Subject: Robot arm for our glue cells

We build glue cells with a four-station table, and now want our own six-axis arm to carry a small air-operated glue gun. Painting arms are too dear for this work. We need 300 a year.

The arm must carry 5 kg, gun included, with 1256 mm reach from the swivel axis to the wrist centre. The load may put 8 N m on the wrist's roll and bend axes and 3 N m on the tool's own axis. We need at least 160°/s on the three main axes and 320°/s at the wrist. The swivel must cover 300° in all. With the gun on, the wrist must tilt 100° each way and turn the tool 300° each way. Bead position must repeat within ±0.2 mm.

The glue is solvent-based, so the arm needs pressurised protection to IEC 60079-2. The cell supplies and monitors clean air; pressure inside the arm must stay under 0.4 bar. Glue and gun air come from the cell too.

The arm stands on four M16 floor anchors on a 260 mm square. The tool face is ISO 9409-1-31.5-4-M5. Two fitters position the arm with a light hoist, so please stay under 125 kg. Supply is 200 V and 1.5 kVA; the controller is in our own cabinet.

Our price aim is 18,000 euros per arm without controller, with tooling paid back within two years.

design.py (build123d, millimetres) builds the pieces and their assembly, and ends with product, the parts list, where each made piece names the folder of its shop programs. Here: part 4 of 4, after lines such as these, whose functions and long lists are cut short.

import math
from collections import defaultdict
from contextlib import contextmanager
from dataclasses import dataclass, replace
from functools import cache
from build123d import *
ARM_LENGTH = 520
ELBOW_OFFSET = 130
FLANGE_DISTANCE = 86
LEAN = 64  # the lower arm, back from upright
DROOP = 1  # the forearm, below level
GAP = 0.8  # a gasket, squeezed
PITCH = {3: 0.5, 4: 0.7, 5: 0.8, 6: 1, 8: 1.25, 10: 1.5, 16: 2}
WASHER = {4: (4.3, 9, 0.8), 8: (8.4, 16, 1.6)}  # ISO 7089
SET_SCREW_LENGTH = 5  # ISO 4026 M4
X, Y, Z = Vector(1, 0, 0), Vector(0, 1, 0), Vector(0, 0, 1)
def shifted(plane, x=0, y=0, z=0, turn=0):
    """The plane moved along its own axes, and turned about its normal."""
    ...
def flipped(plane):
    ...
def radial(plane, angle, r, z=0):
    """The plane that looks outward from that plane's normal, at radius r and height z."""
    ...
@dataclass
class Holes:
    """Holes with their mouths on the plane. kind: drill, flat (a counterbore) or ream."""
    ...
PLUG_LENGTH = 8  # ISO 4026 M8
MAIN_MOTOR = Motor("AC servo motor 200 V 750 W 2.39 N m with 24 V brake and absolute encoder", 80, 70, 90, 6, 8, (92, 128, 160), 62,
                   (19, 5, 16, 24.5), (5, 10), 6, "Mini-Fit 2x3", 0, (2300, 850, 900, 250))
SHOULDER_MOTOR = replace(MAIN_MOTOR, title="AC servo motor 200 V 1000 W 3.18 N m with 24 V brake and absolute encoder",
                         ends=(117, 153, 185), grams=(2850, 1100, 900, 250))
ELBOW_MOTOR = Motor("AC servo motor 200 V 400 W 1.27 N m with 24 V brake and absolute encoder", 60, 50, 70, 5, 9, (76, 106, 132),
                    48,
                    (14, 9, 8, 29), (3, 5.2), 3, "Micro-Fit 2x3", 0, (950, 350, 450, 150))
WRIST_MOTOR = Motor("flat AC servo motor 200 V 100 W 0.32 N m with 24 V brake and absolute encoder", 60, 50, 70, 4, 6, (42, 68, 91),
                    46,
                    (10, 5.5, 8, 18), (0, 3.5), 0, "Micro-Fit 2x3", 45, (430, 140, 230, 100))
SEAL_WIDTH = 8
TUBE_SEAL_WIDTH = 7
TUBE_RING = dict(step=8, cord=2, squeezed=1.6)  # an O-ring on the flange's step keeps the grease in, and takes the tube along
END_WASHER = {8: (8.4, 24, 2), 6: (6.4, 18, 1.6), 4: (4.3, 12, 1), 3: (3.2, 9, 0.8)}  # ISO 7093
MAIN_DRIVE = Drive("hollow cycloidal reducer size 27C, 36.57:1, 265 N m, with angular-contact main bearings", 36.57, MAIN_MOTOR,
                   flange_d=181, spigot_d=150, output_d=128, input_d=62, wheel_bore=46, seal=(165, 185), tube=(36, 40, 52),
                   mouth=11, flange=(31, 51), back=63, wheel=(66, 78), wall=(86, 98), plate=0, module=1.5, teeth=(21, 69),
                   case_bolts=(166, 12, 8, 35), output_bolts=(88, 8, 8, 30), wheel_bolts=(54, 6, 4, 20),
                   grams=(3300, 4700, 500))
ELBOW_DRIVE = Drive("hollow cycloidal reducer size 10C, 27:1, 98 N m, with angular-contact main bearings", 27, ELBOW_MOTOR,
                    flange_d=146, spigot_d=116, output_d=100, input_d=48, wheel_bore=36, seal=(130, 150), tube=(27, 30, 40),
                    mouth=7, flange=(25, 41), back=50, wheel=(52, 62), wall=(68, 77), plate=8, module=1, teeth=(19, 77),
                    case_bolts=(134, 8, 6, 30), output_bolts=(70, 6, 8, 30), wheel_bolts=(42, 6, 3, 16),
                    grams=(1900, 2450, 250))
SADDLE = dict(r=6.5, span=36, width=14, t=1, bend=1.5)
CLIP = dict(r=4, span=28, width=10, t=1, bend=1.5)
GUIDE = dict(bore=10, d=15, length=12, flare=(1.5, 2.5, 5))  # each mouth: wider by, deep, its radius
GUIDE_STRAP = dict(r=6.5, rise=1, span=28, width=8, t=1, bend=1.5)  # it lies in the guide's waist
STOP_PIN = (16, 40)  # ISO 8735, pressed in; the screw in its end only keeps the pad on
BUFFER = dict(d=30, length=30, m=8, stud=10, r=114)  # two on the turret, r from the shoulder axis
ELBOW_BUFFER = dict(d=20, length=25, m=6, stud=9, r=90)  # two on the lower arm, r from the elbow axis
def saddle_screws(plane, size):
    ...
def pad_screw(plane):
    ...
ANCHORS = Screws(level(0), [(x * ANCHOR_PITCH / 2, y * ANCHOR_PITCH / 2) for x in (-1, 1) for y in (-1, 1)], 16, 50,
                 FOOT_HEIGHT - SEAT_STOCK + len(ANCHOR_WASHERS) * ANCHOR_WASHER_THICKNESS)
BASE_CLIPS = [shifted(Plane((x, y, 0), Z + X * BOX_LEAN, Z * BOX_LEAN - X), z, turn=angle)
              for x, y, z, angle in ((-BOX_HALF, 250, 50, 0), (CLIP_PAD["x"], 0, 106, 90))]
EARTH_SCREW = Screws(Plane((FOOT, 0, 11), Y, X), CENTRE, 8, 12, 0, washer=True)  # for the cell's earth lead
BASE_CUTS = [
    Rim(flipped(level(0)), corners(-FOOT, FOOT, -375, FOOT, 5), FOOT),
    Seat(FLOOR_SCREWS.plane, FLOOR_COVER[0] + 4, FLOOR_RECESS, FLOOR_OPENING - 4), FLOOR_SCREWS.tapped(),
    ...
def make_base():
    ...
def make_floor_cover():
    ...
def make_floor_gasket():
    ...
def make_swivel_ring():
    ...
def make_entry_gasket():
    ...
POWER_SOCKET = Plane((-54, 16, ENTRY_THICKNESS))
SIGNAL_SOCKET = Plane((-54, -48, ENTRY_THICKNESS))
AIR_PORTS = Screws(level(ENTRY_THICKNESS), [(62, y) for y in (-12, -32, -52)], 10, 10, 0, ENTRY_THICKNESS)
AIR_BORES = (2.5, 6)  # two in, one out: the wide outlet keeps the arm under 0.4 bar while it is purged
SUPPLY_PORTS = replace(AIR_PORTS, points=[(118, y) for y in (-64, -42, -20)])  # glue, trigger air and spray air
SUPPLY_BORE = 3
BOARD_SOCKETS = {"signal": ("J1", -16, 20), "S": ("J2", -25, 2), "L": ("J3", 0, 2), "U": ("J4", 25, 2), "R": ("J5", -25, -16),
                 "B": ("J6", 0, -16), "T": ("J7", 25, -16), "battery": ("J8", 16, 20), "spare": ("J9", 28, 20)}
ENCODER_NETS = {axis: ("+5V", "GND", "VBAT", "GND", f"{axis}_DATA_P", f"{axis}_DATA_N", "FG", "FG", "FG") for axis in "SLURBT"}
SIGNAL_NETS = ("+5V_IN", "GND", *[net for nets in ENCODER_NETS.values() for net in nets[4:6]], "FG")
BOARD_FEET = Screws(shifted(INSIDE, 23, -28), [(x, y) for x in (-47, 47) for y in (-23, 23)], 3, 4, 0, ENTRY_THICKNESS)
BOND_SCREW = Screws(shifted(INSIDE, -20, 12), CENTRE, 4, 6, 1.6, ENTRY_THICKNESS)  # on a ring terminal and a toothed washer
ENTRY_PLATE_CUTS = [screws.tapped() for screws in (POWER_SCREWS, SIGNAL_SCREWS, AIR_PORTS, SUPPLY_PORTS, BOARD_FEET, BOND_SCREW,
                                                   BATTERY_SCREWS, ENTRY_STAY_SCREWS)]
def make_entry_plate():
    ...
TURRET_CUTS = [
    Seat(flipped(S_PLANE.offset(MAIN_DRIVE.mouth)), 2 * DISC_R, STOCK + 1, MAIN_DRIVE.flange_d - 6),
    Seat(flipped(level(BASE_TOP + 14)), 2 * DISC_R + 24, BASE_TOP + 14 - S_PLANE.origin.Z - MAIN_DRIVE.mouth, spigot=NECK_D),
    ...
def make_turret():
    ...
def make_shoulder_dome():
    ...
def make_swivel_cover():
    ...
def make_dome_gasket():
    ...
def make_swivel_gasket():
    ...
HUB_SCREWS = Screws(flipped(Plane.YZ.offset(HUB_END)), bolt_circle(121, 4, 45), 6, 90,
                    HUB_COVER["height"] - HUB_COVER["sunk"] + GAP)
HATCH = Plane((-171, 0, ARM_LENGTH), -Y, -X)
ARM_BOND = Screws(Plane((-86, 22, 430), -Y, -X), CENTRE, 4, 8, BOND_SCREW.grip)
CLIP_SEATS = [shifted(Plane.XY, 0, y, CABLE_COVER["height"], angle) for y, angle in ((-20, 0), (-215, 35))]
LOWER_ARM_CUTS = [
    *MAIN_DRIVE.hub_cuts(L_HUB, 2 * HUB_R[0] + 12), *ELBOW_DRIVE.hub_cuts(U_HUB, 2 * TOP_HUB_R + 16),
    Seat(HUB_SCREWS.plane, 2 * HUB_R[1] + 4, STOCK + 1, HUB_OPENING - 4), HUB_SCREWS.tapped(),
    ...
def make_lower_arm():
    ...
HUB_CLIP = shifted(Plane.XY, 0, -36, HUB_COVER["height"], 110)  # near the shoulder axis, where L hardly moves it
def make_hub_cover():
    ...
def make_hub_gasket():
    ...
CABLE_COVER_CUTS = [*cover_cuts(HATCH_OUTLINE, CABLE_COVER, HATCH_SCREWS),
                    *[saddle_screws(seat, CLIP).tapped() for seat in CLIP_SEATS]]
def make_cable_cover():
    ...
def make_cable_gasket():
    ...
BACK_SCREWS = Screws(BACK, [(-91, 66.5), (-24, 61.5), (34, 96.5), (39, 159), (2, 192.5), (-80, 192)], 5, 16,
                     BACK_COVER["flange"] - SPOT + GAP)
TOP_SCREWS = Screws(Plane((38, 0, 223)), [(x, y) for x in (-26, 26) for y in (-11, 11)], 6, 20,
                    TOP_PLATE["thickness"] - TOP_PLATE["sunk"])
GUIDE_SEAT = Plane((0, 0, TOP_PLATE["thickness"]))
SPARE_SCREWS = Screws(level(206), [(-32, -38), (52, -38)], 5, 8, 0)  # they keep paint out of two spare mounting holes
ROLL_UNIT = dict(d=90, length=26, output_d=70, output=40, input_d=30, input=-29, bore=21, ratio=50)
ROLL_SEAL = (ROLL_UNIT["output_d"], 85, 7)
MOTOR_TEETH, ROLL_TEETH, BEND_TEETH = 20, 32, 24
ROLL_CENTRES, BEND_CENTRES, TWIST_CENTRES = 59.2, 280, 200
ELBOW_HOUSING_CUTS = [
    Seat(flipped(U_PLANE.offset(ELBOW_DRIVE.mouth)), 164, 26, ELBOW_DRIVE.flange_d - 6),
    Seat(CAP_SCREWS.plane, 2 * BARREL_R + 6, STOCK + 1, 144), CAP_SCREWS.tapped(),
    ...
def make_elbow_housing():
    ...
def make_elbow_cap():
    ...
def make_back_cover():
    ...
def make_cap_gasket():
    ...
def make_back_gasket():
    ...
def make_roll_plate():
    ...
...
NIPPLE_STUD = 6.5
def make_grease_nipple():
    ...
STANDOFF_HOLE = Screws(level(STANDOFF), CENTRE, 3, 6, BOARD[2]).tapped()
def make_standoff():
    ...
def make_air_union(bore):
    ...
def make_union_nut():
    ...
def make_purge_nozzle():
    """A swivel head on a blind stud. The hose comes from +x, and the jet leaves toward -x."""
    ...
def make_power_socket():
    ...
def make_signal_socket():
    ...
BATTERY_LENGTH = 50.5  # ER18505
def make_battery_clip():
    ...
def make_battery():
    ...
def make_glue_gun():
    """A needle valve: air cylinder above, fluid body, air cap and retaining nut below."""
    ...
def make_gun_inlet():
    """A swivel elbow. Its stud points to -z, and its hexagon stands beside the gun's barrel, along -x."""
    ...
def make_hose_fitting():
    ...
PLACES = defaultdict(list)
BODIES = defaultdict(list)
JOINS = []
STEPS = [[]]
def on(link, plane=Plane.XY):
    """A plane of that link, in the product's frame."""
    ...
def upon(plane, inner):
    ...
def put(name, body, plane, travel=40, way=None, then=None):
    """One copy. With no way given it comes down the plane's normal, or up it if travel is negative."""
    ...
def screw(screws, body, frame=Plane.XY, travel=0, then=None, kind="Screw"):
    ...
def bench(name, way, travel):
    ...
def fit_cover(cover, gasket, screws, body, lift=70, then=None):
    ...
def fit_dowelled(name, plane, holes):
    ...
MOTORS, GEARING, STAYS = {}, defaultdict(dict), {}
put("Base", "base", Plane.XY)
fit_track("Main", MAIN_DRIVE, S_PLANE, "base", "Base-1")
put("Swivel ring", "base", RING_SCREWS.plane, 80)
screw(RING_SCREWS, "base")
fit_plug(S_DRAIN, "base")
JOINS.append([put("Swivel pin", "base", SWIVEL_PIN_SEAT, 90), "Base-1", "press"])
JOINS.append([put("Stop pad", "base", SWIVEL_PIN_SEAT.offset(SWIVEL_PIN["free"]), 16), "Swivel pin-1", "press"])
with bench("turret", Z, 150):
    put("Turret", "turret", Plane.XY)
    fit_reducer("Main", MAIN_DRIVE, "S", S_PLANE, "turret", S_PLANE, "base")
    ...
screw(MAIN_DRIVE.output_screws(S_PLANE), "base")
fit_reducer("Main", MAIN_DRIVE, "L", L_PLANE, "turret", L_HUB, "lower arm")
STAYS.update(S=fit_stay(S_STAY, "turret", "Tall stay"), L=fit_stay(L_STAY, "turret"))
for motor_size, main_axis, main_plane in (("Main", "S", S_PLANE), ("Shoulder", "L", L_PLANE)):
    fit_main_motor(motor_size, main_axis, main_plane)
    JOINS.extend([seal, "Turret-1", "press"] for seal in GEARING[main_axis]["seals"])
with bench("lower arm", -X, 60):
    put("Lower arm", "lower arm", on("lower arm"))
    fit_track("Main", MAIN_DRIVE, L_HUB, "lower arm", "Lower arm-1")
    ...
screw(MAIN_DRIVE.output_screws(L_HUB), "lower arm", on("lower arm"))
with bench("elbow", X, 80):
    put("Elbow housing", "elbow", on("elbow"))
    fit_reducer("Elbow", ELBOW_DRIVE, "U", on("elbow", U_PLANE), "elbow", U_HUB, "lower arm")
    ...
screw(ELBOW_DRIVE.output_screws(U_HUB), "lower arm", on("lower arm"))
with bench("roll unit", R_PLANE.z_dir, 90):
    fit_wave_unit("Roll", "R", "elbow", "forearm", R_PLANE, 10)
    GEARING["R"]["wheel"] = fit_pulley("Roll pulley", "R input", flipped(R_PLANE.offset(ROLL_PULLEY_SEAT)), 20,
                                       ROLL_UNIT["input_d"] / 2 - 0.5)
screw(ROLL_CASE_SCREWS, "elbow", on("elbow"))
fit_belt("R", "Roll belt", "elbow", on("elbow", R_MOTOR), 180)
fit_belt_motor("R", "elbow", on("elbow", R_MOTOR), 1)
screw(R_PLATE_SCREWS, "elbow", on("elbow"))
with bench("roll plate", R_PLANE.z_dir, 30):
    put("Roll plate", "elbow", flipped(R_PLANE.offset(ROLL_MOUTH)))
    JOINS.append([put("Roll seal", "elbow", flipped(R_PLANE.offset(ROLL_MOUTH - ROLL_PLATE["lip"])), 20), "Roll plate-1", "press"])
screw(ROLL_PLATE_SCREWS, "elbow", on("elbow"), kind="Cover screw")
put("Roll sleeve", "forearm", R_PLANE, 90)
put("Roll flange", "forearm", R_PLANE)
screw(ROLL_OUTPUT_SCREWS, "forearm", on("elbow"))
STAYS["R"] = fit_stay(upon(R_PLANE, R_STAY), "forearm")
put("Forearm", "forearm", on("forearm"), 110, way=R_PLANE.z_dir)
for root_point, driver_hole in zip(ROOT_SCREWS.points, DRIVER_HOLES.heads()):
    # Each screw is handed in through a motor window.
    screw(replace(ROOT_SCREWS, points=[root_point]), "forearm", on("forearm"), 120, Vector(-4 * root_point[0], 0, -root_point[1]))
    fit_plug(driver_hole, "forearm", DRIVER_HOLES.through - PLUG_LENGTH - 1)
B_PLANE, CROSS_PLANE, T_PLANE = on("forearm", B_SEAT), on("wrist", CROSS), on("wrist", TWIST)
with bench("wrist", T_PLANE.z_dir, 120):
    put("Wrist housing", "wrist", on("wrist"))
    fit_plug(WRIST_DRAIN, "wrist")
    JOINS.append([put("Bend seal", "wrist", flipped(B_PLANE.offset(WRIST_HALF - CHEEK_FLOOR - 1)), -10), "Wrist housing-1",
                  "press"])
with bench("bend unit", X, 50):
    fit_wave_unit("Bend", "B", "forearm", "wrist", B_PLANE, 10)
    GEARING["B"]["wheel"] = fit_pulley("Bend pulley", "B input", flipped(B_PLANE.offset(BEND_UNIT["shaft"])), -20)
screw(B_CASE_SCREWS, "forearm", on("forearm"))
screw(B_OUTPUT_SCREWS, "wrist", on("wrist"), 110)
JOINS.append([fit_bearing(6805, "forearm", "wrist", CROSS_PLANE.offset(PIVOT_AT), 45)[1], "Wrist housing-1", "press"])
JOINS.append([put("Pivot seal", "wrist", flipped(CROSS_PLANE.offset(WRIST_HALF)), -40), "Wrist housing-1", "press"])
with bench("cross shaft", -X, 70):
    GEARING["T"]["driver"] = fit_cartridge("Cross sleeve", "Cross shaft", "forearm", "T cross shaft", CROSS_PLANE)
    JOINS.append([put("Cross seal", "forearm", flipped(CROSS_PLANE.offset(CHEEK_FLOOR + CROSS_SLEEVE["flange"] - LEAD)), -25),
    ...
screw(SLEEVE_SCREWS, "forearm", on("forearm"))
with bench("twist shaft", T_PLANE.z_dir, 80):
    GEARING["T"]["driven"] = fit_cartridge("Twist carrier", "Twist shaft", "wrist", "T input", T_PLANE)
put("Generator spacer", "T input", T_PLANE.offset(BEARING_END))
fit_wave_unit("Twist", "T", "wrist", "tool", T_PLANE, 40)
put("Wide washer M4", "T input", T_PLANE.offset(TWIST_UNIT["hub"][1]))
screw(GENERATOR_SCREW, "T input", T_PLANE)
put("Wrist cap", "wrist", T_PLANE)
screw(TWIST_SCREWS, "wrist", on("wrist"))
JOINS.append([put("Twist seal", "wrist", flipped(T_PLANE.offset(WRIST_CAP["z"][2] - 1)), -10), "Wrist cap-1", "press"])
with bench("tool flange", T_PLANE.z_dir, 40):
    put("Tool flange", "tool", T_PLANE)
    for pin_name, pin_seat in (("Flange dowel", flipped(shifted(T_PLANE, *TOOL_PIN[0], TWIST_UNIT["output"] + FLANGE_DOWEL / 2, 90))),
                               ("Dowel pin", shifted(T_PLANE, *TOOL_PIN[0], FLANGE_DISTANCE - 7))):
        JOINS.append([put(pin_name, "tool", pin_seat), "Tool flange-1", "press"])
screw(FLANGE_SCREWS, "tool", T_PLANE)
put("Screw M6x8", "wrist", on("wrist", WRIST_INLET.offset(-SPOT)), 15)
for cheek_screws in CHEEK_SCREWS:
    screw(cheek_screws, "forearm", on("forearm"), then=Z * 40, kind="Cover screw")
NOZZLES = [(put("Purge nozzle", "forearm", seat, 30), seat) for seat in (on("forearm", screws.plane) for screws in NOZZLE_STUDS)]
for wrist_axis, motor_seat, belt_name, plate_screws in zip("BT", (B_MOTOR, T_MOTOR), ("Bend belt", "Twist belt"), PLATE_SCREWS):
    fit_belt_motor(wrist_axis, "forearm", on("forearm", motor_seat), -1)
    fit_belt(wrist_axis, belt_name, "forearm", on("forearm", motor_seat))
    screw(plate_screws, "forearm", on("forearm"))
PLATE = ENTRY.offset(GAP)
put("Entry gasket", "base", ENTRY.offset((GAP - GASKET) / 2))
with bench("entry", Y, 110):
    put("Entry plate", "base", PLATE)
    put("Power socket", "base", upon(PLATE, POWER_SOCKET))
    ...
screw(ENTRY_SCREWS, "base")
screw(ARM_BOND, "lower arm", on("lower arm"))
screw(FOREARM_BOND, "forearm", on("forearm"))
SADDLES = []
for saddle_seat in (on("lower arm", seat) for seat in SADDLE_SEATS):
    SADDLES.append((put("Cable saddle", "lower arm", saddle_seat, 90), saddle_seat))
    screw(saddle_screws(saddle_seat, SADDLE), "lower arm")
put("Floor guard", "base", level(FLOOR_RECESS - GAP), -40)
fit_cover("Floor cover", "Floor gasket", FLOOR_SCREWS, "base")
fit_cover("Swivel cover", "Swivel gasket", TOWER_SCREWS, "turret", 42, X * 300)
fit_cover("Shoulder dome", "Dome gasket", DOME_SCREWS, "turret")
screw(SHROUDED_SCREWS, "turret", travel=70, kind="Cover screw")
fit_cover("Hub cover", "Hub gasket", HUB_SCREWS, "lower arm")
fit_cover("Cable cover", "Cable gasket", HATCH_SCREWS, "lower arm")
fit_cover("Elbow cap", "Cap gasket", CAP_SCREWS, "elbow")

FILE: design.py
fit_cover("Back cover", "Back gasket", BACK_SCREWS, "elbow")
for side_screws in SIDE_SCREWS:
    fit_cover("Side cover", "Side gasket", side_screws, "forearm")
screw(EARTH_SCREW, "base")
screw(SPARE_SCREWS, "elbow", on("elbow"), kind="Cover screw")

# Gun, and what holds its hoses
put("Top plate", "elbow", on("elbow", TOP_SCREWS.plane))
screw(TOP_SCREWS, "elbow", on("elbow"))
put("Tool spacer", "tool", T_PLANE)
put("Gun bracket", "tool", T_PLANE)
screw(TOOL_SCREWS, "tool", T_PLANE)
POSTS = [put(name, "tool", on("tool", seat), 15) for name, seat in zip(("Front post", "Hose post"), POST_SEATS)]
with bench("gun", T_PLANE.z_dir, 40):
    fit_dowelled("Glue gun", on("tool", GUN), GUN_PINS)
    with bench("gun block", -T_PLANE.z_dir, 20):
        fit_dowelled("Gun block", T_PLANE.offset(BRACKET_FRONT), BLOCK_PINS)
    screw(GUN_SCREWS, "tool", on("tool", GUN))
screw(BLOCK_SCREWS, "tool", T_PLANE)
INLET_PLANE = upon(on("tool", GUN), INLET_STUD.plane)
put("Gun inlet", "tool", INLET_PLANE, 15)
put("Hose fitting", "tool", upon(INLET_PLANE, INLET_SOCKET.plane), 15)
ARM_CLIPS = [upon(HUB_SCREWS.plane.offset(GAP), HUB_CLIP), *[upon(HATCH.offset(GAP), seat) for seat in reversed(CLIP_SEATS)]]
CLIPS = []
for clip_link, clip_seats in (("base", BASE_CLIPS), ("lower arm", ARM_CLIPS)):
    for clip_seat in (on(clip_link, seat) for seat in clip_seats):
        CLIPS.append((put("Hose clip", clip_link, clip_seat), clip_seat))
        screw(saddle_screws(clip_seat, CLIP), clip_link)
GUIDE_PLANE = on("elbow", upon(TOP_SCREWS.plane, GUIDE_SEAT))
put("Hose guide", "elbow", upon(GUIDE_PLANE, Plane((0, -GUIDE["length"] / 2, GUIDE["d"] / 2), X, Y)), way=GUIDE_PLANE.z_dir)
put("Guide strap", "elbow", GUIDE_PLANE)
screw(saddle_screws(GUIDE_PLANE, GUIDE_STRAP), "elbow")

# Anchors
for anchor in ANCHORS.heads():
    put("Anchor screw", "base", anchor, 55, then=X * 2 * anchor.origin.X)


# ---------------------------------------------------------------- wiring
# The controller stands in a cabinet of its own; its cables end at the entry plate.
# Motors: 200 V three-phase from six servo amplifiers, by the power socket.
#   Rated and peak A: S 4.4 and 13, L 6.4 and 19, U 2.8 and 8.5, R, B and T 0.9 and 2.8.
# Brakes: 24 V, 0.35 A each, from six outputs of the brake supply, by the power socket. They hold when dead.
# Encoders: 5 V, 0.1 A each, and a serial pair each, by the signal socket and the encoder board with its 1.1 A fuse.
#   3.6 V from the battery, behind a diode and 100 ohms, keeps their count.
# Earth: a core to each motor's frame. The power socket's leading earth contact is bonded to the entry plate, and on to
#   lower arm and forearm; the base has its own screw outside. The toothed washers on the ring terminals aren't drawn
# Purge air, 85 l a minute through two 3 mm hoses, is blown toward the tip of each cheek, and comes back past every motor
#   to the vent union and the cell's pressure switches.
# Through the joints the fine-stranded leads lie loose and greased in acetal liners, so that each twists by itself;
#   a slack sleeve keeps them off the castings. Ties and saddles are drawn tight with every axis at the middle of its range.
#   The rubber wrap that they get under each tie and saddle isn't drawn
# The cabinet's two-channel stop circuit, and the loss of purge air, cut motor and brake power.
#   The loss of purge air also cuts the encoders' 5 V.
def spot(link, *point):
    return list(on(link).from_local_coords(point))


def led(link, *points):
    return [spot(link, *point) for point in points]


def wire_end(piece, by, plane, **words):
    return {"on": piece, "by": by, "at": list(plane.origin), "out": list(plane.z_dir), "row": list(plane.x_dir), **words}


def tie(piece, plane, r):
    return {"tie": piece, "at": list(shifted(plane, r).origin), "along": list(plane.z_dir)}


def strap(piece, plane, size):
    return {"by": piece, "at": list(plane.offset(size["r"]).origin), "along": list(plane.y_dir)}


def breakout(link, point, along):
    return {"at": spot(link, *point), "along": list(on(link, Plane(point, z_dir=along)).z_dir)}


def behind_plate(plane, depth):
    return flipped(upon(PLATE, plane).offset(-depth))


def board_end(name):
    return {"board": "Encoder board-1", "ref": BOARD_SOCKETS[name][0]}


def socket_earth(side):
    """One of the two terminals of the power socket's earth contact."""
    return wire_end("Power socket-1", "ferrule", behind_plate(shifted(POWER_SOCKET, 0, 29 * side), 10))


SERVOS = {"S": (MAIN_MOTOR, "AWG20", 4.4), "L": (SHOULDER_MOTOR, "AWG18", 6.4), "U": (ELBOW_MOTOR, "AWG22", 2.8),
          **dict.fromkeys("RBT", (WRIST_MOTOR, "AWG24", 0.9))}
ARM_HARNESS = {
    "name": "Arm", "after": "Entry gasket-1",
    "ends": {"power": wire_end("Entry plate-1", "heavy-duty 42", behind_plate(POWER_SOCKET, 10), drawn="Power socket-1", amps=10,
                               mm2=1.5),
             "earth": socket_earth(1),
             "arm earth": wire_end("Lower arm-1", "ring M4", on("lower arm", Plane(ARM_BOND.plane.origin, -X, -Z))),
             "forearm earth": wire_end("Forearm-1", "ring M4", on("forearm", Plane(FOREARM_BOND.plane.origin, X, -Y))),
             **{f"air {k}": wire_end(f"Air union-{k}", "fitting", behind_plate(AIR_PORTS.heads()[k - 1], 16)) for k in (1, 2)},
             **{f"purge {k}": wire_end(nozzle, "fitting", radial(seat, 0, NOZZLE["socket"], NOZZLE["height"]))
                for k, (nozzle, seat) in enumerate(NOZZLES, 1)}},
    "holds": {"encoders": breakout("base", (-8, 280, 96), (0.4, -1, -0.8)),
              "base stay": tie(*STAYS["base"], 8) | {"after": "@entry"},
              **{f"{name} stay": tie(*STAYS[name], r) for name, r in (("S", 8), ("L", 7.5), ("U", 6.5), ("case", 6), ("R", 5.5))},
              **{f"saddle {k}": strap(*seat, SADDLE) | {"after": seat[0]} for k, seat in enumerate(SADDLES, 1)},
              **{f"cheek {k}": {"by": "tape", "on": "Forearm-1", **breakout("forearm", (s * 58, -268, 44.4), (0, -1, 0))}
                 for k, s in ((1, 1), (2, -1))}},
    "runs": [{"via": ["power", 160, "base stay"], "cover": "braid"}, ["earth", 170, "base stay"],
             ["air 1", 170, "base stay"], ["air 2", 165, "base stay"], ["encoders", 75, "base stay"],
             *[[f"{axis} board", length, "encoders"] for axis, length in zip(SERVOS, (80, 85, 95, 90, 90, 100))],
             # The loop under the deck lets the entry plate be drawn out and turned, to change battery or board.
             {"via": ["base stay", 600, *led("base", (26, 140, 52), (62, 60, 46), (62, -10, 42), (34, -48, 40), (4, -34, 46),
                                             (2, -4, 84), (5, -2, 195)), "S stay"], "cover": "sleeve"},
             {"via": ["S stay", 325, *led("turret", (40, -8, 351), (64, -12, 326), (66, -26, 288), (68, -64, 278), (76, -92, 312),
                                          (82, -116, 350)), "L stay"], "cover": "braid"},
             {"via": ["L stay", 680, *led("turret", (168, -168, 354), (126, -200, 325), (-50, -200, 325)),
                      *led("lower arm", (-105, 0, 55), (-110, 0, 200)), "saddle 1"], "cover": "sleeve"},
             {"via": ["saddle 1", 61, "saddle 2"], "cover": "braid"}, ["saddle 2", 48, "arm earth"],
             {"via": ["saddle 2", 425, *led("lower arm", (-126, 0, 475), (-74, 0, ARM_LENGTH)), *led("elbow", (30, 2, 1)), "U stay"],
              "cover": "sleeve"},
             {"via": ["U stay", 160, *led("elbow", (190, 17, 31), (160, 12, 54)), "case stay"], "cover": "braid"},
             {"via": ["case stay", 498, *led("elbow", (56, 26, 62), (26, 70, 78), (17, 112, 84), (8, 134, 108), (0, 108, 130),
                                             (0, -20, ELBOW_OFFSET), (0, -95, ELBOW_OFFSET)), "R stay"], "cover": "sleeve"},
             ["S stay", 100, *led("turret", (10, -18, 342), (-4, -30, 322)), "S power"],
             ["S stay", 90, *led("turret", (14, -18, 344), (-2, -12, 350)), "S encoder"],
             ["L stay", 160, *led("turret", (184, -165, 375), (201, -205, 338)), "L power"],
             ["L stay", 205, *led("turret", (198, -155, 385), (229, -203, 350)), "L encoder"],
             ["U stay", 115, *led("elbow", (176, 12, 22), (150, 2, 38)), "U power"],
             ["U stay", 115, *led("elbow", (186, 12, 16), (174, 0, 34)), "U encoder"],
             ["case stay", 140, *led("elbow", (60, 30, 58), (16, 44, 86)), "R power"],
             ["case stay", 155, *led("elbow", (62, 40, 52), (24, 60, 72)), "R encoder"],
             ["R stay", 50, *led("forearm", (-6, -186, 20)), "B power"],
             ["R stay", 80, *led("forearm", (-22, -194, 26)), "B encoder"],
             ["R stay", 150, *led("forearm", (6, -205, -37), (8, -262, -36)), "T power"],
             ["R stay", 165, *led("forearm", (16, -205, -38), (27, -268, -39)), "T encoder"],
             ["R stay", 85, *led("forearm", (28, -192, 0)), "forearm earth"],
             *[["R stay", 154, *led("forearm", (s * 28, -192, 12), (s * 57, -212, 28), (s * 58, -240, 35)), f"cheek {k}",
                147, *led("forearm", (s * 59, -296, 35), (s * 59, -350, 33)), f"purge {k}"] for k, s in ((1, 1), (2, -1))]],
    "wires": [["PE", a, b, "AWG18 green-yellow PTFE flex"]
              for a, b in (("earth.1", "arm earth.1"), ("arm earth.1", "forearm earth.1"))],
    "cables": [{"kind": "PU hose 3x2", "d": 3, "from": f"air {k}", "to": f"purge {k}"} for k in (1, 2)]}
for k, (axis_name, (servo, gauge, amps)) in enumerate(SERVOS.items()):
    unit = MOTORS[axis_name]
    ARM_HARNESS["ends"].update({f"{axis_name} board": board_end(axis_name)
                                | {"keyed": "axis letter on a sleeve, and the lead's length"},
                                f"{axis_name} power": wire_end(unit["brake"], servo.plug, upon(unit["plane"], servo.socket(True)),
                                                               keyed="the lead's length"),
                                f"{axis_name} encoder": wire_end(unit["encoder"], "JST GH 9",
                                                                 upon(unit["plane"], servo.socket(False)),
                                                                 keyed="the lead's length")})
    leads = [(f"{axis_name}_{phase}", f"{gauge} {colour}", amps)
             for phase, colour in zip("UVW", ("red", "white", "blue"))] + [("PE", f"{gauge} green-yellow", 0)]
    leads += [(f"{axis_name}_BRAKE_{pole}", "AWG24 black", 0.35) for pole in "AB"]
    ARM_HARNESS["wires"] += [[net, f"power.{6 * k + pin}", f"{axis_name} power.{pin}", f"{size} PTFE flex", load]
                             for pin, (net, size, load) in enumerate(leads, 1)]
    for pins, colours in (((1, 2, 7), ("red", "black")), ((3, 4, 8), ("orange", "brown")), ((5, 6, 9), ("blue", "white"))):
        ARM_HARNESS["cables"].append({"kind": "2x0.08 screened robot cable, FEP, twisted pair with drain wire", "d": 2,
                                      "from": f"{axis_name} board", "to": f"{axis_name} encoder",
                                      "cores": [[ENCODER_NETS[axis_name][pin - 1], str(pin), str(pin), colour, 0.1]
                                                for pin, colour in zip(pins, (*colours, "grey"))]})

EARTH_LEAD = {
    "name": "Earth lead", "after": "Entry stay-1",
    "ends": {"socket": socket_earth(-1),
             "plate": wire_end("Entry plate-1", "ring M4", Plane(upon(PLATE, BOND_SCREW.plane).origin, -Y, -X))},
    "runs": [["socket", 120, *led("base", (36, 332, 79), (-8, 350, 80)), "plate"]],
    "wires": [["PE", "socket.1", "plate.1", "1.5 mm2 green-yellow"]]}
SIGNAL_LEAD = {
    "name": "Signal lead", "after": "Entry stay-1",
    "ends": {"socket": wire_end("Entry plate-1", "M23 17", behind_plate(SIGNAL_SOCKET, 9), drawn="Signal socket-1"),
             "board": board_end("signal")},
    "runs": [["socket", 180, *led("base", (48, 315, 52), (0, 305, 92)), "board"]],
    "cables": [{"kind": "14x0.14 screened cable, twisted pairs with drain wire", "d": 5.6, "from": "socket", "to": "board",
                "cores": [[net, str(pin), str(pin), {1: "red", 2: "black", 15: "grey"}.get(pin, "blue" if pin % 2 else "white"),
                           0.6 if pin < 3 else 0.02] for pin, net in enumerate(SIGNAL_NETS, 1)]}]}
BATTERY_LEAD = {
    "name": "Battery lead", "after": "Entry stay-1",
    "ends": {"cell": wire_end("Battery-1", "lead", BATTERY.offset(BATTERY_LENGTH), pitch=2), "board": board_end("battery")},
    "runs": [["cell", 85, *led("base", (-20, 338, 78)), "board"]],
    "wires": [["CELL1", "cell.1", "board.1", "AWG26 red", 0.001], ["GND", "cell.2", "board.2", "AWG26 black", 0.001]]}

# Glue, trigger air and spray air come from the cell to three unions beside the entry, and run outside the arm.
# The loop between the base and the hub cover takes up S and L.
# The hoses slide in the guide on the top plate, so that the wrist can draw on the loops before and behind it.
# They are tied to the front post, and leave it sideways.
# The top post, which would drag them against the forearm, is left free
# With the gun on, the controller keeps B within 120 degrees, where the gun would meet the forearm.
#   It stops T at 300 degrees each way: the hoses wind round the bracket, and toward 360 would bend on about 5 mm.
#   They are wear parts.
HOSE_COLOURS = {"glue": "yellow", "trigger": "yellow", "spray": "clear"}
GUIDE_AXIS = GUIDE_PLANE.offset(GUIDE["d"] / 2)
BASE_LOOP = led("base", (-160, 15, 175), (-205, 70, 190), (-255, 90, 130), (-280, 40, 65), (-280, -50, 70), (-265, -110, 150),
                (-248, -130, 250))
HUB_BOW = led("base", (-239, -160, 385), (-235, -115, 425), (-212, -15, 458))
ELBOW_LOOP = led("elbow", (-205, 112, 18), (-190, 250, -10), (-110, 320, -10), (-20, 290, 70), (24, 205, 180), (36, 112, 232))
WRIST_LOOP = led("forearm", (30, -70, 136), (14, -145, 170), (8, -180, 146), (4, -188, 104), (-2, -235, 72), (-8, -370, 66),
                 (-20, -540, 74), (-36, -610, 62), (-34, -652, 44))
GUN_HOSES = {
    "name": "Gun hoses",
    "ends": {**{port: wire_end("Hose fitting-1" if port == "glue" else "Glue gun-1", "fitting", upon(on("tool", GUN), plane))
                for port, plane in GUN_PORTS.items()},
             **{f"{port} supply": wire_end(f"Hose union-{k}", "fitting", behind_plate(seat, 16))
                for k, (port, seat) in enumerate(zip(GUN_PORTS, SUPPLY_PORTS.heads()), 1)}},
    "holds": {**{f"clip {k}": strap(*seat, CLIP) for k, seat in enumerate(CLIPS, 1)},
              "front post": {"tie": POSTS[0], **breakout("forearm", (-11.5, -673, 24), (0.8, -0.6, -0.5))}},
    "runs": [*[[f"{port} supply", 115, "clip 1"] for port in GUN_PORTS],
             ["clip 1", 296, *led("base", (-120, 150, 52), (-144, 40, 52)), "clip 2"],
             ["clip 2", 830, *BASE_LOOP, "clip 3"],
             ["clip 3", 295, *HUB_BOW, "clip 4", 200, "clip 5"],
             {"via": ["clip 5", 1668, *ELBOW_LOOP, *[list(shifted(GUIDE_AXIS, 0, y).origin) for y in (25, -25)], *WRIST_LOOP,
                      "front post"], "cover": "ties"},
             ["front post", 89, spot("forearm", -2, -692, -5), "glue"], ["front post", 80, spot("forearm", -6, -684, -5), "trigger"],
             ["front post", 126, "spray"]],
    "cables": [{"kind": f"{colour} PU hose 4x2.5", "d": 4, "from": f"{port} supply", "to": port}
               for port, colour in HOSE_COLOURS.items()]}
HARNESSES = [ARM_HARNESS, EARTH_LEAD, SIGNAL_LEAD, BATTERY_LEAD, GUN_HOSES]

# ---------------------------------------------------------------- list of pieces
BLUE = "#3f6cb8 paint"
CAST_ALLOY, BAR_ALLOY, GEAR_STEEL = "aluminium A356", "aluminium 6061-T6", "case-hardening steel 16MnCr5"
PIECES = {}


def threads(cuts):
    return [thread for cut in cuts if isinstance(cut, Holes) for thread in cut.threads()]


def made(material, finish, **cuts):
    for folder, listed in cuts.items():
        PIECES[folder.replace("_", " ").capitalize()] = {"folder": folder, "material": material, "finish": finish,
                                                         "threads": threads(listed)}


def bought(name, title, material="steel", finish="steel", grams=None, holes=(), **words):
    PIECES[name] = {"bought": title, "material": material, "finish": finish, "threads": threads(holes),
                    **({"grams": grams} if grams else {}), **words}


def stud(m, length, start=0):
    return [{"male": True, "d": m, "pitch": PITCH[m], "from": [0, 0, -start], "to": [0, 0, -length]}]


made("cast iron", BLUE, base=BASE_CUTS)
made(CAST_ALLOY, BLUE, turret=TURRET_CUTS, shoulder_dome=(), swivel_cover=(), lower_arm=LOWER_ARM_CUTS, hub_cover=(),
     cable_cover=CABLE_COVER_CUTS,
     elbow_housing=ELBOW_HOUSING_CUTS, elbow_cap=(), back_cover=(), forearm=FOREARM_CUTS, side_cover=(),
     wrist_housing=WRIST_HOUSING_CUTS)
made("mild steel S235", BLUE, floor_cover=(), swivel_ring=(), entry_plate=ENTRY_PLATE_CUTS)
made("mild steel S235", "zinc steel", motor_plate=MOTOR_PLATE_CUTS, entry_stay=(), tall_stay=())
made("structural steel S355", "blackened steel", swivel_pin=SWIVEL_PIN_CUTS)
made("steel DC01", "zinc steel", cable_stay=(), cable_saddle=(), hose_clip=(), guide_strap=())
made("rubber NBR", "black rubber", floor_gasket=(), entry_gasket=(), dome_gasket=(), swivel_gasket=(), hub_gasket=(),
     cable_gasket=(), cap_gasket=(), back_gasket=(), side_gasket=())
made(GEAR_STEEL, "steel", main_wheel=(), elbow_wheel=(), main_pinion=(), elbow_pinion=())
made("steel C45", "steel", main_cable_tube=(), elbow_cable_tube=(), cross_sleeve=(), bearing_spacer=(), generator_spacer=())
made("stainless steel 420", "stainless steel", main_seal_track=(), elbow_seal_track=(), pulley_spacer=())
made("alloy steel 42CrMo4", "steel", cross_shaft=(), twist_shaft=[GENERATOR_SCREW.tapped()], tool_flange=TOOL_FLANGE_CUTS)
made(BAR_ALLOY, BLUE, roll_plate=(), roll_flange=ROLL_FLANGE_CUTS, wrist_cap=())
made(BAR_ALLOY, "aluminium", motor_adapter=MOTOR_ADAPTER_CUTS, twist_carrier=(), top_plate=TOP_PLATE_CUTS,
     gun_bracket=GUN_BRACKET_CUTS, gun_block=(), hose_post=(), front_post=(),
     small_pulley=pulley_cuts(MOTOR_TEETH, SHAFT_D), bend_pulley=pulley_cuts(BEND_TEETH, SHAFT_D),
     roll_pulley=pulley_cuts(ROLL_TEETH, ROLL_UNIT["input_d"]))
made("brass C360", "brass", tool_spacer=())
made("acetal (POM)", "white plastic", roll_sleeve=(), main_liner=(), elbow_liner=(), floor_guard=())
made("acetal (POM)", "black plastic", hose_guide=())
made("FR4", "green plastic", encoder_board=())
PIECES["Hose post"]["threads"] = PIECES["Front post"]["threads"] = stud(6, POST["stud"], POST_RELIEF[1])
for kind, servo in (("Main", MAIN_MOTOR), ("Shoulder", SHOULDER_MOTOR), ("Elbow", ELBOW_MOTOR), ("Wrist", WRIST_MOTOR)):
    for unit_part, look, weight in zip(("stator", "rotor", "brake", "encoder"),
                                       ("black paint", "steel", "dark grey paint", "#b0281e plastic"), servo.grams):
        bought(f"{kind} motor {unit_part}", servo.title, finish=look, grams=weight,
               holes=[end_screw(servo).tapped()] if unit_part == "rotor" and servo.end_screw else ())
for kind, reducer in (("Main", MAIN_DRIVE), ("Elbow", ELBOW_DRIVE)):
    for unit_part, tapped, weight in zip(("case", "output", "input"),
                                         ((), [reducer.output_screws().tapped()], [reducer.wheel_screws().tapped()]),
                                         reducer.grams):
        bought(f"{kind} reducer {unit_part}", reducer.title, grams=weight, holes=tapped)
    PIECES[f"{kind} O-ring"] = {"bought": f"ORING {reducer.tube[1] + TUBE_RING['step']}x{TUBE_RING['cord']}", "material": "rubber NBR"}
for kind, wave_title, weights, tapped in (
        ("Roll", "hollow strain wave reducer size 20, 50:1, 25 N m, with crossed-roller bearing", (520, 680, 180),
         ([ROLL_CASE_HOLES], [ROLL_OUTPUT_HOLES], ())),
        ("Bend", "flat strain wave reducer size 17, 50:1, 11 N m, flanged, with crossed-roller bearing and input shaft",
         (310, 190, 30), ((), [BEND_OUTPUT_HOLES], ())),
        ("Twist", "flat strain wave reducer size 17, 50:1, 11 N m, with crossed-roller bearing", (210, 200, 50),
         ((), [TWIST_OUTPUT_HOLES], ()))):
    for unit_part, weight, unit_holes in zip(("unit case", "unit output", "wave generator"), weights, tapped):
        bought(f"{kind} {unit_part}", wave_title, grams=weight, holes=unit_holes)
SEALS = {"Main seal": (*MAIN_DRIVE.seal, SEAL_WIDTH), "Main tube seal": (*MAIN_DRIVE.tube[1:], TUBE_SEAL_WIDTH),
         "Elbow seal": (*ELBOW_DRIVE.seal, SEAL_WIDTH), "Elbow tube seal": (*ELBOW_DRIVE.tube[1:], TUBE_SEAL_WIDTH),
         "Roll seal": ROLL_SEAL, "Bend seal": BEND_SEAL, "Pivot seal": PIVOT_SEAL, "Cross seal": CROSS_SEAL,
         "Twist seal": WRIST_CAP["seal"]}
for kind, sizes in SEALS.items():  # the slim main, elbow and bend seals are moulded to order
    bought(kind, "rotary lip seal {} x {} x {} FKM".format(*sizes), "rubber FKM", "black rubber")
for kind, belt_length in (("Roll", 250), ("Bend", 670), ("Twist", 500)):
    bought(f"{kind} belt", f"toothed belt HTD {belt_length}-5M-9", "rubber CR", "black rubber")
for kind in ("Bearing 688 inner", "Bearing 688 outer", "Bearing 6805 inner", "Bearing 6805 outer"):
    PIECES[kind] = {"bought": "BEARING " + kind.split()[1]}

PIECES.update({name: {"bought": "ISO4762 " + name.split()[1]} for name in PLACES if name.startswith("Screw")})
PIECES.update({"Set screw": {"bought": f"ISO4026 M4x{SET_SCREW_LENGTH}"}, "Dowel pin": {"bought": "ISO2338 5x24"},
               "Plug": {"bought": f"ISO4026 M8x{PLUG_LENGTH}"}, "Gun dowel": {"bought": "ISO2338 {}x{}".format(*GUN_DOWEL)},
               "Union nut": {"bought": "ISO4035 M10"}, **{f"Washer M{m}": {"bought": f"ISO7089 M{m}"} for m in WASHER}})
PIECES.update({name: {"bought": "ISO4762 " + name.split()[2], "finish": BLUE} for name in PLACES if name.startswith("Cover screw")})
PIECES["Screw M8x12"].update(finish="zinc steel")
bought("Anchor screw", "floor anchor M16: socket head screw with its spring washer and plain washer", finish="zinc steel",
       hosted=True,
       threads=stud(ANCHORS.m, ANCHORS.grip))
bought("Wide washer M8", "wide washer ISO 7093 for M8", finish="zinc steel")
bought("Wide washer M6", "wide washer ISO 7093 for M6")
bought("Wide washer M4", "wide washer ISO 7093 for M4")
bought("Wide washer M3", "wide washer ISO 7093 for M3")
bought("Flange dowel", f"hardened diamond locating pin {TOOL_FLANGE['pin']} x {FLANGE_DOWEL}, shank m6")
bought("Mitre gear", "hardened mitre gear, module 1, 20 teeth, bore 8", grams=16, holes=[MITRE_SCREW_HOLE])
bought("Snap ring", "snap ring clip for a 16 mm bore, 1 thick", "spring steel", "blackened steel", flexible=True)
bought("Shim", "shim washer DIN 988 {} x {} x {}".format(*SHIM))
bought("Stop pin", "hardened dowel pin ISO 8735 {} m6 x {}, tapped M8".format(*STOP_PIN), holes=[pad_screw(Plane.XY).tapped()])
bought("Stop pad", "polyurethane buffer ring 26 x 16 x 14, 90 Shore A", "TPU", "#6f93cf plastic")
for kind, sizes in (("Stop buffer", BUFFER), ("Elbow buffer", ELBOW_BUFFER)):
    bought(kind, "polyurethane buffer {d} x {length}, 90 Shore A, with steel stud M{m}".format(**sizes), "TPU", "#6f93cf plastic",
           threads=stud(sizes["m"], sizes["stud"]))
bought("Grease nipple", "grease nipple DIN 71412 A M8", finish="zinc steel", threads=stud(8, NIPPLE_STUD))
bought("Standoff", "hexagon standoff M3 x 10, male and female", "brass", "brass",
       threads=stud(3, BOARD_FEET.length) + STANDOFF_HOLE.threads())
bought("Air union", "bulkhead push-in union M10 for 3 mm tube", "brass", "brass", threads=stud(10, AIR_PORTS.length))
bought("Hose union", "bulkhead push-in union M10 for 4 mm tube", "brass", "nickel", threads=stud(10, SUPPLY_PORTS.length))
bought("Vent union", "bulkhead push-in fitting M10 for 8 mm tube", "brass", "brass", threads=stud(10, AIR_PORTS.length))
bought("Purge nozzle", "swivel push-in air nozzle on an M5 stud, for 3 mm tube", "brass", "brass",
       threads=stud(5, NOZZLE_STUDS[0].length))
bought("Power socket", "heavy-duty bulkhead connector size 10B, 42 crimp contacts, 250 V 10 A", "aluminium", "grey paint", 190)
bought("Signal socket", "M23 flange connector, 17 crimp contacts", "zinc", "nickel", 45)
bought("Battery", "lithium battery pack 3.6 V ER18505 with lead and plug", finish="#6a3fa0 plastic", grams=32)
bought("Battery clip", "two-hole clip for 18 mm", finish="zinc steel")
bought("Glue gun", "air-operated glue spray valve, 7 bar", "stainless steel", "stainless steel", 220,
       [GUN_SCREWS.tapped(), INLET_STUD.tapped()])
bought("Gun inlet", "swivel elbow fitting for glue, M6 male and M5 female", "acetal", "#e8dcc8 plastic", 8,
       threads=stud(INLET_STUD.m, INLET["stud"]) + INLET_SOCKET.tapped().threads())
bought("Hose fitting", "straight push-in fitting M5 for 4 mm tube", "stainless steel", "stainless steel",
       threads=stud(INLET_SOCKET.m, INLET_SOCKET.length))


# ---------------------------------------------------------------- joints and drives
def hinge(name, fixed, moving, plane, span=None):
    return {"name": name, "type": "hinge", "on": fixed, "moves": moving, "at": list(plane.origin), "axis": list(plane.z_dir),
            **({"range": list(span)} if span else {})}


# Name: the two links, range from the pose as drawn, rated and peak N m, degrees a second.
# L runs from -65 to 120 degrees. U runs from -70 to 140 against the lower arm, which is up to 205 against the ground.
# Motor and gearing at 80 % give S 230 N m and L 306 N m; L is held to its reducer's 265.
FOLD = LEAN + DROOP
AXES = {"S": ("base", "turret", (-170, 170), 230, 660, 185), "L": ("turret", "lower arm", (LEAN - 65, LEAN + 120), 265, 660, 185),
        "U": ("lower arm", "elbow", (-140 - FOLD, 70 - FOLD), 98, 245, 185), "R": ("elbow", "forearm", (-190, 190), 17, 50, 360),
        "B": ("forearm", "wrist", (-145, 145), 11, 23, 410), "T": ("wrist", "tool", (-300, 300), 9, 23, 500)}
WRIST_MOMENTS = {"R": 8, "B": 8, "T": 3}  # N m that the load may ask
HOUSINGS = {"S": "turret", "L": "turret", "U": "elbow", "R": "elbow", "B": "forearm", "T": "forearm"}
REDUCTIONS = {"S": -MAIN_DRIVE.ratio, "L": MAIN_DRIVE.ratio, "U": -ELBOW_DRIVE.ratio, "R": -ROLL_UNIT["ratio"],
              "B": -WAVE_UNIT["ratio"], "T": -WAVE_UNIT["ratio"]}
JOINTS, COUPLES, DRIVES = [], [], []
for axis_name, (parent, child, travel_range, rated, peak, speed) in AXES.items():
    gearing, rotor, reducer_input = GEARING[axis_name], f"{axis_name} rotor", f"{axis_name} input"
    JOINTS += [hinge(axis_name, parent, child, gearing["plane"], travel_range),
               hinge(reducer_input, "wrist" if axis_name == "T" else HOUSINGS[axis_name], reducer_input, gearing["plane"]),
               hinge(rotor, HOUSINGS[axis_name], rotor, MOTORS[axis_name]["plane"])]
    COUPLES.append({"follows": reducer_input, "drive": axis_name, "ratio": REDUCTIONS[axis_name],
                    "between": [gearing["input"], gearing["output"]], "unit": True})
    DRIVES.append({"joint": axis_name, "by": [MOTORS[axis_name]["stator"], MOTORS[axis_name]["rotor"]], "rated": rated,
                   "peak": peak, "speed": speed, "brake": True})
    if axis_name == "T":
        # The cross shaft's bearings sit in the forearm, so B turns T by a fiftieth, which the controller takes out
        JOINTS.append(hinge("T cross shaft", "wrist", "T cross shaft", CROSS_PLANE))
        COUPLES.append({"follows": "T cross shaft", "drive": reducer_input, "ratio": -1,
                        "between": [gearing["driver"], gearing["driven"]]})
        DRIVES[-1]["with"] = "B"
    stage = {"follows": rotor, "drive": "T cross shaft" if axis_name == "T" else reducer_input,
             "between": [gearing["pinion"], gearing["wheel"]]}
    pinion_teeth, wheel_teeth = (ELBOW_DRIVE if axis_name == "U" else MAIN_DRIVE).teeth
    COUPLES.append(stage | ({"belt": gearing["belt"]} if "belt" in gearing else {"ratio": -wheel_teeth / pinion_teeth}))

if __name__ == "__main__":
    def copies(name, piece):
        return [place * piece for place in PLACES[name]]

    assembly = Compound(children=[
        *copies("Base", make_base()),  # Base
        *copies("Swivel ring", make_swivel_ring()),  # Swivel ring
        *copies("Stop pad", make_stop_pad()),  # Stop pad
        *copies("Stop pin", make_stop_pin()),  # Stop pin
        *copies("Stop buffer", make_stop_buffer(BUFFER)),  # Stop buffer
        *copies("Elbow buffer", make_stop_buffer(ELBOW_BUFFER)),  # Elbow buffer
        *copies("Swivel pin", make_swivel_pin()),  # Swivel pin
        *copies("Main seal track", make_main_seal_track()),  # Main seal track
        *copies("Elbow seal track", make_elbow_seal_track()),  # Elbow seal track
        *copies("Plug", make_set_screw(8, PLUG_LENGTH)),  # Plug
        *copies("Wide washer M8", make_ring(*END_WASHER[8])),  # Wide washer M8
        *copies("Washer M8", make_ring(*WASHER[8])),  # Washer M8
        *copies("Washer M4", make_ring(*WASHER[4])),  # Washer M4
        *copies("Main O-ring", make_o_ring(MAIN_DRIVE)),  # Main O-ring
        *copies("Elbow O-ring", make_o_ring(ELBOW_DRIVE)),  # Elbow O-ring
        *copies("Snap ring", make_snap_ring()),  # Snap ring
        *copies("Turret", make_turret()),  # Turret
        *copies("Main reducer case", make_reducer_case(MAIN_DRIVE)),  # Main reducer case
        *copies("Main reducer output", make_reducer_output(MAIN_DRIVE)),  # Main reducer output
        *copies("Main reducer input", make_reducer_input(MAIN_DRIVE)),  # Main reducer input
        *copies("Main wheel", make_main_wheel()),  # Main wheel
        *copies("Main cable tube", make_main_cable_tube()),  # Main cable tube
        *copies("Main liner", make_main_liner()),  # Main liner
        *copies("Main seal", make_lip_seal(*SEALS["Main seal"])),  # Main seal
        *copies("Main tube seal", make_lip_seal(*SEALS["Main tube seal"])),  # Main tube seal
        *copies("Grease nipple", make_grease_nipple()),  # Grease nipple
        *copies("Cable stay", make_cable_stay()),  # Cable stay
        *copies("Tall stay", make_tall_stay()),  # Tall stay
        *copies("Main motor stator", make_stator(MAIN_MOTOR)),  # Main motor stator
        *copies("Main motor rotor", make_rotor(MAIN_MOTOR)),  # Main motor rotor
        *copies("Main motor brake", make_brake(MAIN_MOTOR)),  # Main motor brake
        *copies("Main motor encoder", make_encoder(MAIN_MOTOR)),  # Main motor encoder
        *copies("Shoulder motor stator", make_stator(SHOULDER_MOTOR)),  # Shoulder motor stator
        *copies("Shoulder motor rotor", make_rotor(SHOULDER_MOTOR)),  # Shoulder motor rotor
        *copies("Shoulder motor brake", make_brake(SHOULDER_MOTOR)),  # Shoulder motor brake
        *copies("Shoulder motor encoder", make_encoder(SHOULDER_MOTOR)),  # Shoulder motor encoder
        *copies("Main pinion", make_main_pinion()),  # Main pinion
        *copies("Wide washer M6", make_ring(*END_WASHER[6])),  # Wide washer M6
        *copies("Lower arm", make_lower_arm()),  # Lower arm
        *copies("Elbow housing", make_elbow_housing()),  # Elbow housing
        *copies("Elbow reducer case", make_reducer_case(ELBOW_DRIVE)),  # Elbow reducer case
        *copies("Elbow reducer output", make_reducer_output(ELBOW_DRIVE)),  # Elbow reducer output
        *copies("Elbow reducer input", make_reducer_input(ELBOW_DRIVE)),  # Elbow reducer input
        *copies("Elbow wheel", make_elbow_wheel()),  # Elbow wheel
        *copies("Elbow cable tube", make_elbow_cable_tube()),  # Elbow cable tube
        *copies("Elbow liner", make_elbow_liner()),  # Elbow liner
        *copies("Elbow seal", make_lip_seal(*SEALS["Elbow seal"])),  # Elbow seal
        *copies("Elbow tube seal", make_lip_seal(*SEALS["Elbow tube seal"])),  # Elbow tube seal
        *copies("Elbow motor stator", make_stator(ELBOW_MOTOR)),  # Elbow motor stator
        *copies("Elbow motor rotor", make_rotor(ELBOW_MOTOR)),  # Elbow motor rotor
        *copies("Elbow motor brake", make_brake(ELBOW_MOTOR)),  # Elbow motor brake
        *copies("Elbow motor encoder", make_encoder(ELBOW_MOTOR)),  # Elbow motor encoder
        *copies("Motor adapter", make_motor_adapter()),  # Motor adapter
        *copies("Elbow pinion", make_elbow_pinion()),  # Elbow pinion
        *copies("Wide washer M3", make_ring(*END_WASHER[3])),  # Wide washer M3
        *copies("Roll unit case", make_roll_unit_case()),  # Roll unit case
        *copies("Roll unit output", make_roll_unit_output()),  # Roll unit output
        *copies("Roll wave generator", make_roll_wave_generator()),  # Roll wave generator
        *copies("Roll seal", make_lip_seal(*SEALS["Roll seal"])),  # Roll seal
        *copies("Roll plate", make_roll_plate()),  # Roll plate
        *copies("Roll sleeve", make_roll_sleeve()),  # Roll sleeve
        *copies("Roll flange", make_roll_flange()),  # Roll flange
        *copies("Purge nozzle", make_purge_nozzle()),  # Purge nozzle
        *copies("Forearm", make_forearm()),  # Forearm
        *copies("Roll pulley", make_roll_pulley()),  # Roll pulley
        *copies("Set screw", make_set_screw(4, SET_SCREW_LENGTH)),  # Set screw
        *copies("Wrist motor stator", make_stator(WRIST_MOTOR)),  # Wrist motor stator
        *copies("Wrist motor rotor", make_rotor(WRIST_MOTOR)),  # Wrist motor rotor
        *copies("Wrist motor brake", make_brake(WRIST_MOTOR)),  # Wrist motor brake
        *copies("Wrist motor encoder", make_encoder(WRIST_MOTOR)),  # Wrist motor encoder
        *copies("Motor plate", make_motor_plate()),  # Motor plate
        *copies("Small pulley", make_small_pulley()),  # Small pulley
        *copies("Roll belt", make_belt(ROLL_TEETH, ROLL_CENTRES)),  # Roll belt
        *copies("Wrist housing", make_wrist_housing()),  # Wrist housing
        *copies("Bend seal", make_lip_seal(*SEALS["Bend seal"])),  # Bend seal
        *copies("Bend unit case", make_bend_unit_case()),  # Bend unit case
        *copies("Bend unit output", make_bend_unit_output()),  # Bend unit output
        *copies("Bend wave generator", make_bend_wave_generator()),  # Bend wave generator
        *copies("Cross sleeve", make_cross_sleeve()),  # Cross sleeve
        *copies("Pivot seal", make_lip_seal(*SEALS["Pivot seal"])),  # Pivot seal
        *copies("Bearing 6805 inner", make_inner_ring(*PIVOT_BEARING)),  # Bearing 6805 inner
        *copies("Bearing 6805 outer", make_outer_ring(*PIVOT_BEARING)),  # Bearing 6805 outer
        *copies("Bearing 688 inner", make_inner_ring(*SMALL_BEARING)),  # Bearing 688 inner
        *copies("Bearing 688 outer", make_outer_ring(*SMALL_BEARING)),  # Bearing 688 outer
        *copies("Bearing spacer", make_bearing_spacer()),  # Bearing spacer
        *copies("Cross shaft", make_cross_shaft()),  # Cross shaft
        *copies("Shim", make_ring(*SHIM)),  # Shim
        *copies("Mitre gear", make_mitre_gear()),  # Mitre gear
        *copies("Cross seal", make_lip_seal(*SEALS["Cross seal"])),  # Cross seal
        *copies("Pulley spacer", make_pulley_spacer()),  # Pulley spacer
        *copies("Twist carrier", make_twist_carrier()),  # Twist carrier
        *copies("Twist shaft", make_twist_shaft()),  # Twist shaft
        *copies("Twist unit case", make_twist_unit_case()),  # Twist unit case
        *copies("Twist unit output", make_twist_unit_output()),  # Twist unit output
        *copies("Twist wave generator", make_twist_wave_generator()),  # Twist wave generator
        *copies("Generator spacer", make_generator_spacer()),  # Generator spacer
        *copies("Wide washer M4", make_ring(*END_WASHER[4])),  # Wide washer M4
        *copies("Wrist cap", make_wrist_cap()),  # Wrist cap
        *copies("Twist seal", make_lip_seal(*SEALS["Twist seal"])),  # Twist seal
        *copies("Flange dowel", make_diamond_pin(TOOL_FLANGE["pin"], FLANGE_DOWEL)),  # Flange dowel
        *copies("Tool flange", make_tool_flange()),  # Tool flange
        *copies("Bend pulley", make_bend_pulley()),  # Bend pulley
        *copies("Bend belt", make_belt(BEND_TEETH, BEND_CENTRES)),  # Bend belt
        *copies("Twist belt", make_belt(MOTOR_TEETH, TWIST_CENTRES)),  # Twist belt
        *copies("Entry gasket", make_entry_gasket()),  # Entry gasket
        *copies("Entry plate", make_entry_plate()),  # Entry plate
        *copies("Power socket", make_power_socket()),  # Power socket
        *copies("Signal socket", make_signal_socket()),  # Signal socket
        *copies("Air union", make_air_union(AIR_BORES[0])),  # Air union
        *copies("Vent union", make_air_union(AIR_BORES[1])),  # Vent union
        *copies("Hose union", make_air_union(SUPPLY_BORE)),  # Hose union
        *copies("Union nut", make_union_nut()),  # Union nut
        *copies("Standoff", make_standoff()),  # Standoff
        *copies("Encoder board", make_encoder_board()),  # Encoder board
        *copies("Battery", make_battery()),  # Battery
        *copies("Battery clip", make_battery_clip()),  # Battery clip
        *copies("Entry stay", make_entry_stay()),  # Entry stay
        *copies("Cable saddle", make_cable_saddle()),  # Cable saddle
        *copies("Floor guard", make_floor_guard()),  # Floor guard
        *copies("Floor gasket", make_floor_gasket()),  # Floor gasket
        *copies("Floor cover", make_floor_cover()),  # Floor cover
        *copies("Swivel gasket", make_swivel_gasket()),  # Swivel gasket
        *copies("Swivel cover", make_swivel_cover()),  # Swivel cover
        *copies("Dome gasket", make_dome_gasket()),  # Dome gasket
        *copies("Shoulder dome", make_shoulder_dome()),  # Shoulder dome
        *copies("Hub gasket", make_hub_gasket()),  # Hub gasket
        *copies("Hub cover", make_hub_cover()),  # Hub cover
        *copies("Cable gasket", make_cable_gasket()),  # Cable gasket
        *copies("Cable cover", make_cable_cover()),  # Cable cover
        *copies("Cap gasket", make_cap_gasket()),  # Cap gasket
        *copies("Elbow cap", make_elbow_cap()),  # Elbow cap
        *copies("Back gasket", make_back_gasket()),  # Back gasket
        *copies("Back cover", make_back_cover()),  # Back cover
        *copies("Side gasket", make_side_gasket()),  # Side gasket
        *copies("Side cover", make_side_cover()),  # Side cover
        *copies("Top plate", make_top_plate()),  # Top plate
        *copies("Dowel pin", make_dowel_pin(TOOL_FLANGE["pin"], 24)),  # Dowel pin
        *copies("Gun dowel", make_dowel_pin(*GUN_DOWEL)),  # Gun dowel
        *copies("Tool spacer", make_tool_spacer()),  # Tool spacer
        *copies("Gun bracket", make_gun_bracket()),  # Gun bracket
        *copies("Hose post", make_hose_post()),  # Hose post
        *copies("Front post", make_front_post()),  # Front post
        *copies("Glue gun", make_glue_gun()),  # Glue gun
        *copies("Gun inlet", make_gun_inlet()),  # Gun inlet
        *copies("Hose fitting", make_hose_fitting()),  # Hose fitting
        *copies("Gun block", make_gun_block()),  # Gun block
        *copies("Hose clip", make_hose_clip()),  # Hose clip
        *copies("Hose guide", make_hose_guide()),  # Hose guide
        *copies("Guide strap", make_guide_strap()),  # Guide strap
        *copies("Screw M3x6", make_screw(3, 6)),  # Screw M3x6
        *copies("Screw M3x16", make_screw(3, 16)),  # Screw M3x16
        *copies("Screw M3x40", make_screw(3, 40)),  # Screw M3x40
        *copies("Cover screw M4x6", make_screw(4, 6)),  # Cover screw M4x6
        *copies("Screw M4x6", make_screw(4, 6)),  # Screw M4x6
        *copies("Screw M4x8", make_screw(4, 8)),  # Screw M4x8
        *copies("Screw M4x10", make_screw(4, 10)),  # Screw M4x10
        *copies("Cover screw M4x12", make_screw(4, 12)),  # Cover screw M4x12
        *copies("Screw M4x12", make_screw(4, 12)),  # Screw M4x12
        *copies("Screw M4x16", make_screw(4, 16)),  # Screw M4x16
        *copies("Screw M4x20", make_screw(4, 20)),  # Screw M4x20
        *copies("Cover screw M5x8", make_screw(5, 8)),  # Cover screw M5x8
        *copies("Cover screw M5x12", make_screw(5, 12)),  # Cover screw M5x12
        *copies("Screw M5x12", make_screw(5, 12)),  # Screw M5x12
        *copies("Cover screw M5x16", make_screw(5, 16)),  # Cover screw M5x16
        *copies("Screw M5x16", make_screw(5, 16)),  # Screw M5x16
        *copies("Cover screw M5x20", make_screw(5, 20)),  # Cover screw M5x20
        *copies("Screw M5x20", make_screw(5, 20)),  # Screw M5x20
        *copies("Screw M5x25", make_screw(5, 25)),  # Screw M5x25
        *copies("Screw M6x8", make_screw(6, 8)),  # Screw M6x8
        *copies("Screw M6x16", make_screw(6, 16)),  # Screw M6x16
        *copies("Cover screw M6x20", make_screw(6, 20)),  # Cover screw M6x20
        *copies("Screw M6x20", make_screw(6, 20)),  # Screw M6x20
        *copies("Cover screw M6x25", make_screw(6, 25)),  # Cover screw M6x25
        *copies("Screw M6x30", make_screw(6, 30)),  # Screw M6x30
        *copies("Cover screw M6x35", make_screw(6, 35)),  # Cover screw M6x35
        *copies("Cover screw M6x90", make_screw(6, 90)),  # Cover screw M6x90
        *copies("Screw M8x12", make_screw(8, 12)),  # Screw M8x12
        *copies("Screw M8x30", make_screw(8, 30)),  # Screw M8x30
        *copies("Screw M8x35", make_screw(8, 35)),  # Screw M8x35
        *copies("Anchor screw", make_anchor_screw()),  # Anchor screw
    ])

    air_mouths = [list(upon(PLATE, port).offset(13).origin) for port in AIR_PORTS.heads()]
    product = {
        "name": "Six-axis glue dispensing robot arm",
        "yearly": 300,
        "part_of": "glue cell with a four-station table",
        "pieces": PIECES,
        "bodies": BODIES,
        "joins": JOINS,
        "joints": JOINTS,
        "couples": COUPLES,
        "drives": DRIVES,
        "tools": [{"on": "Tool flange-1", "at": list(T_PLANE.offset(FLANGE_DISTANCE).origin), "payload_kg": 5}],
        "harnesses": HARNESSES,
        "order": STEPS[0],
        "stands": False,
        "mounted": ["Base-1"],
        "show": [{"move": {"S": -35, "L": 80, "U": -65, "B": -15}, "seconds": 1.4},
                 {"move": {"S": -25, "L": 104, "U": -98, "R": 25, "B": -10, "T": -10}, "seconds": 1},
                 {"move": {"S": 25, "L": 104, "U": -98, "R": -25, "B": -10, "T": 10}, "seconds": 1.4},
                 {"move": {"S": 35, "L": 80, "U": -58, "R": 0, "B": -35, "T": 30}, "seconds": 1},
                 {"move": {"S": 0, "L": 0, "U": 0, "R": 0, "B": 0, "T": 0}, "seconds": 1.4}],
        "spec": {"grams": 111500, "volts": 200, "watts": 1500, "mates": [["Tool flange-1", "PCD 31.5"], ["Base-1", "holes 260"]],
                 "loads": [{"joint": name, "newton_metres": moment} for name, moment in WRIST_MOMENTS.items()],
                 "flows": [{"of": "air", "bar": 0.4, "bore": 2, "in": mouth, "out": air_mouths[-1]} for mouth in air_mouths[:-1]]},
    }
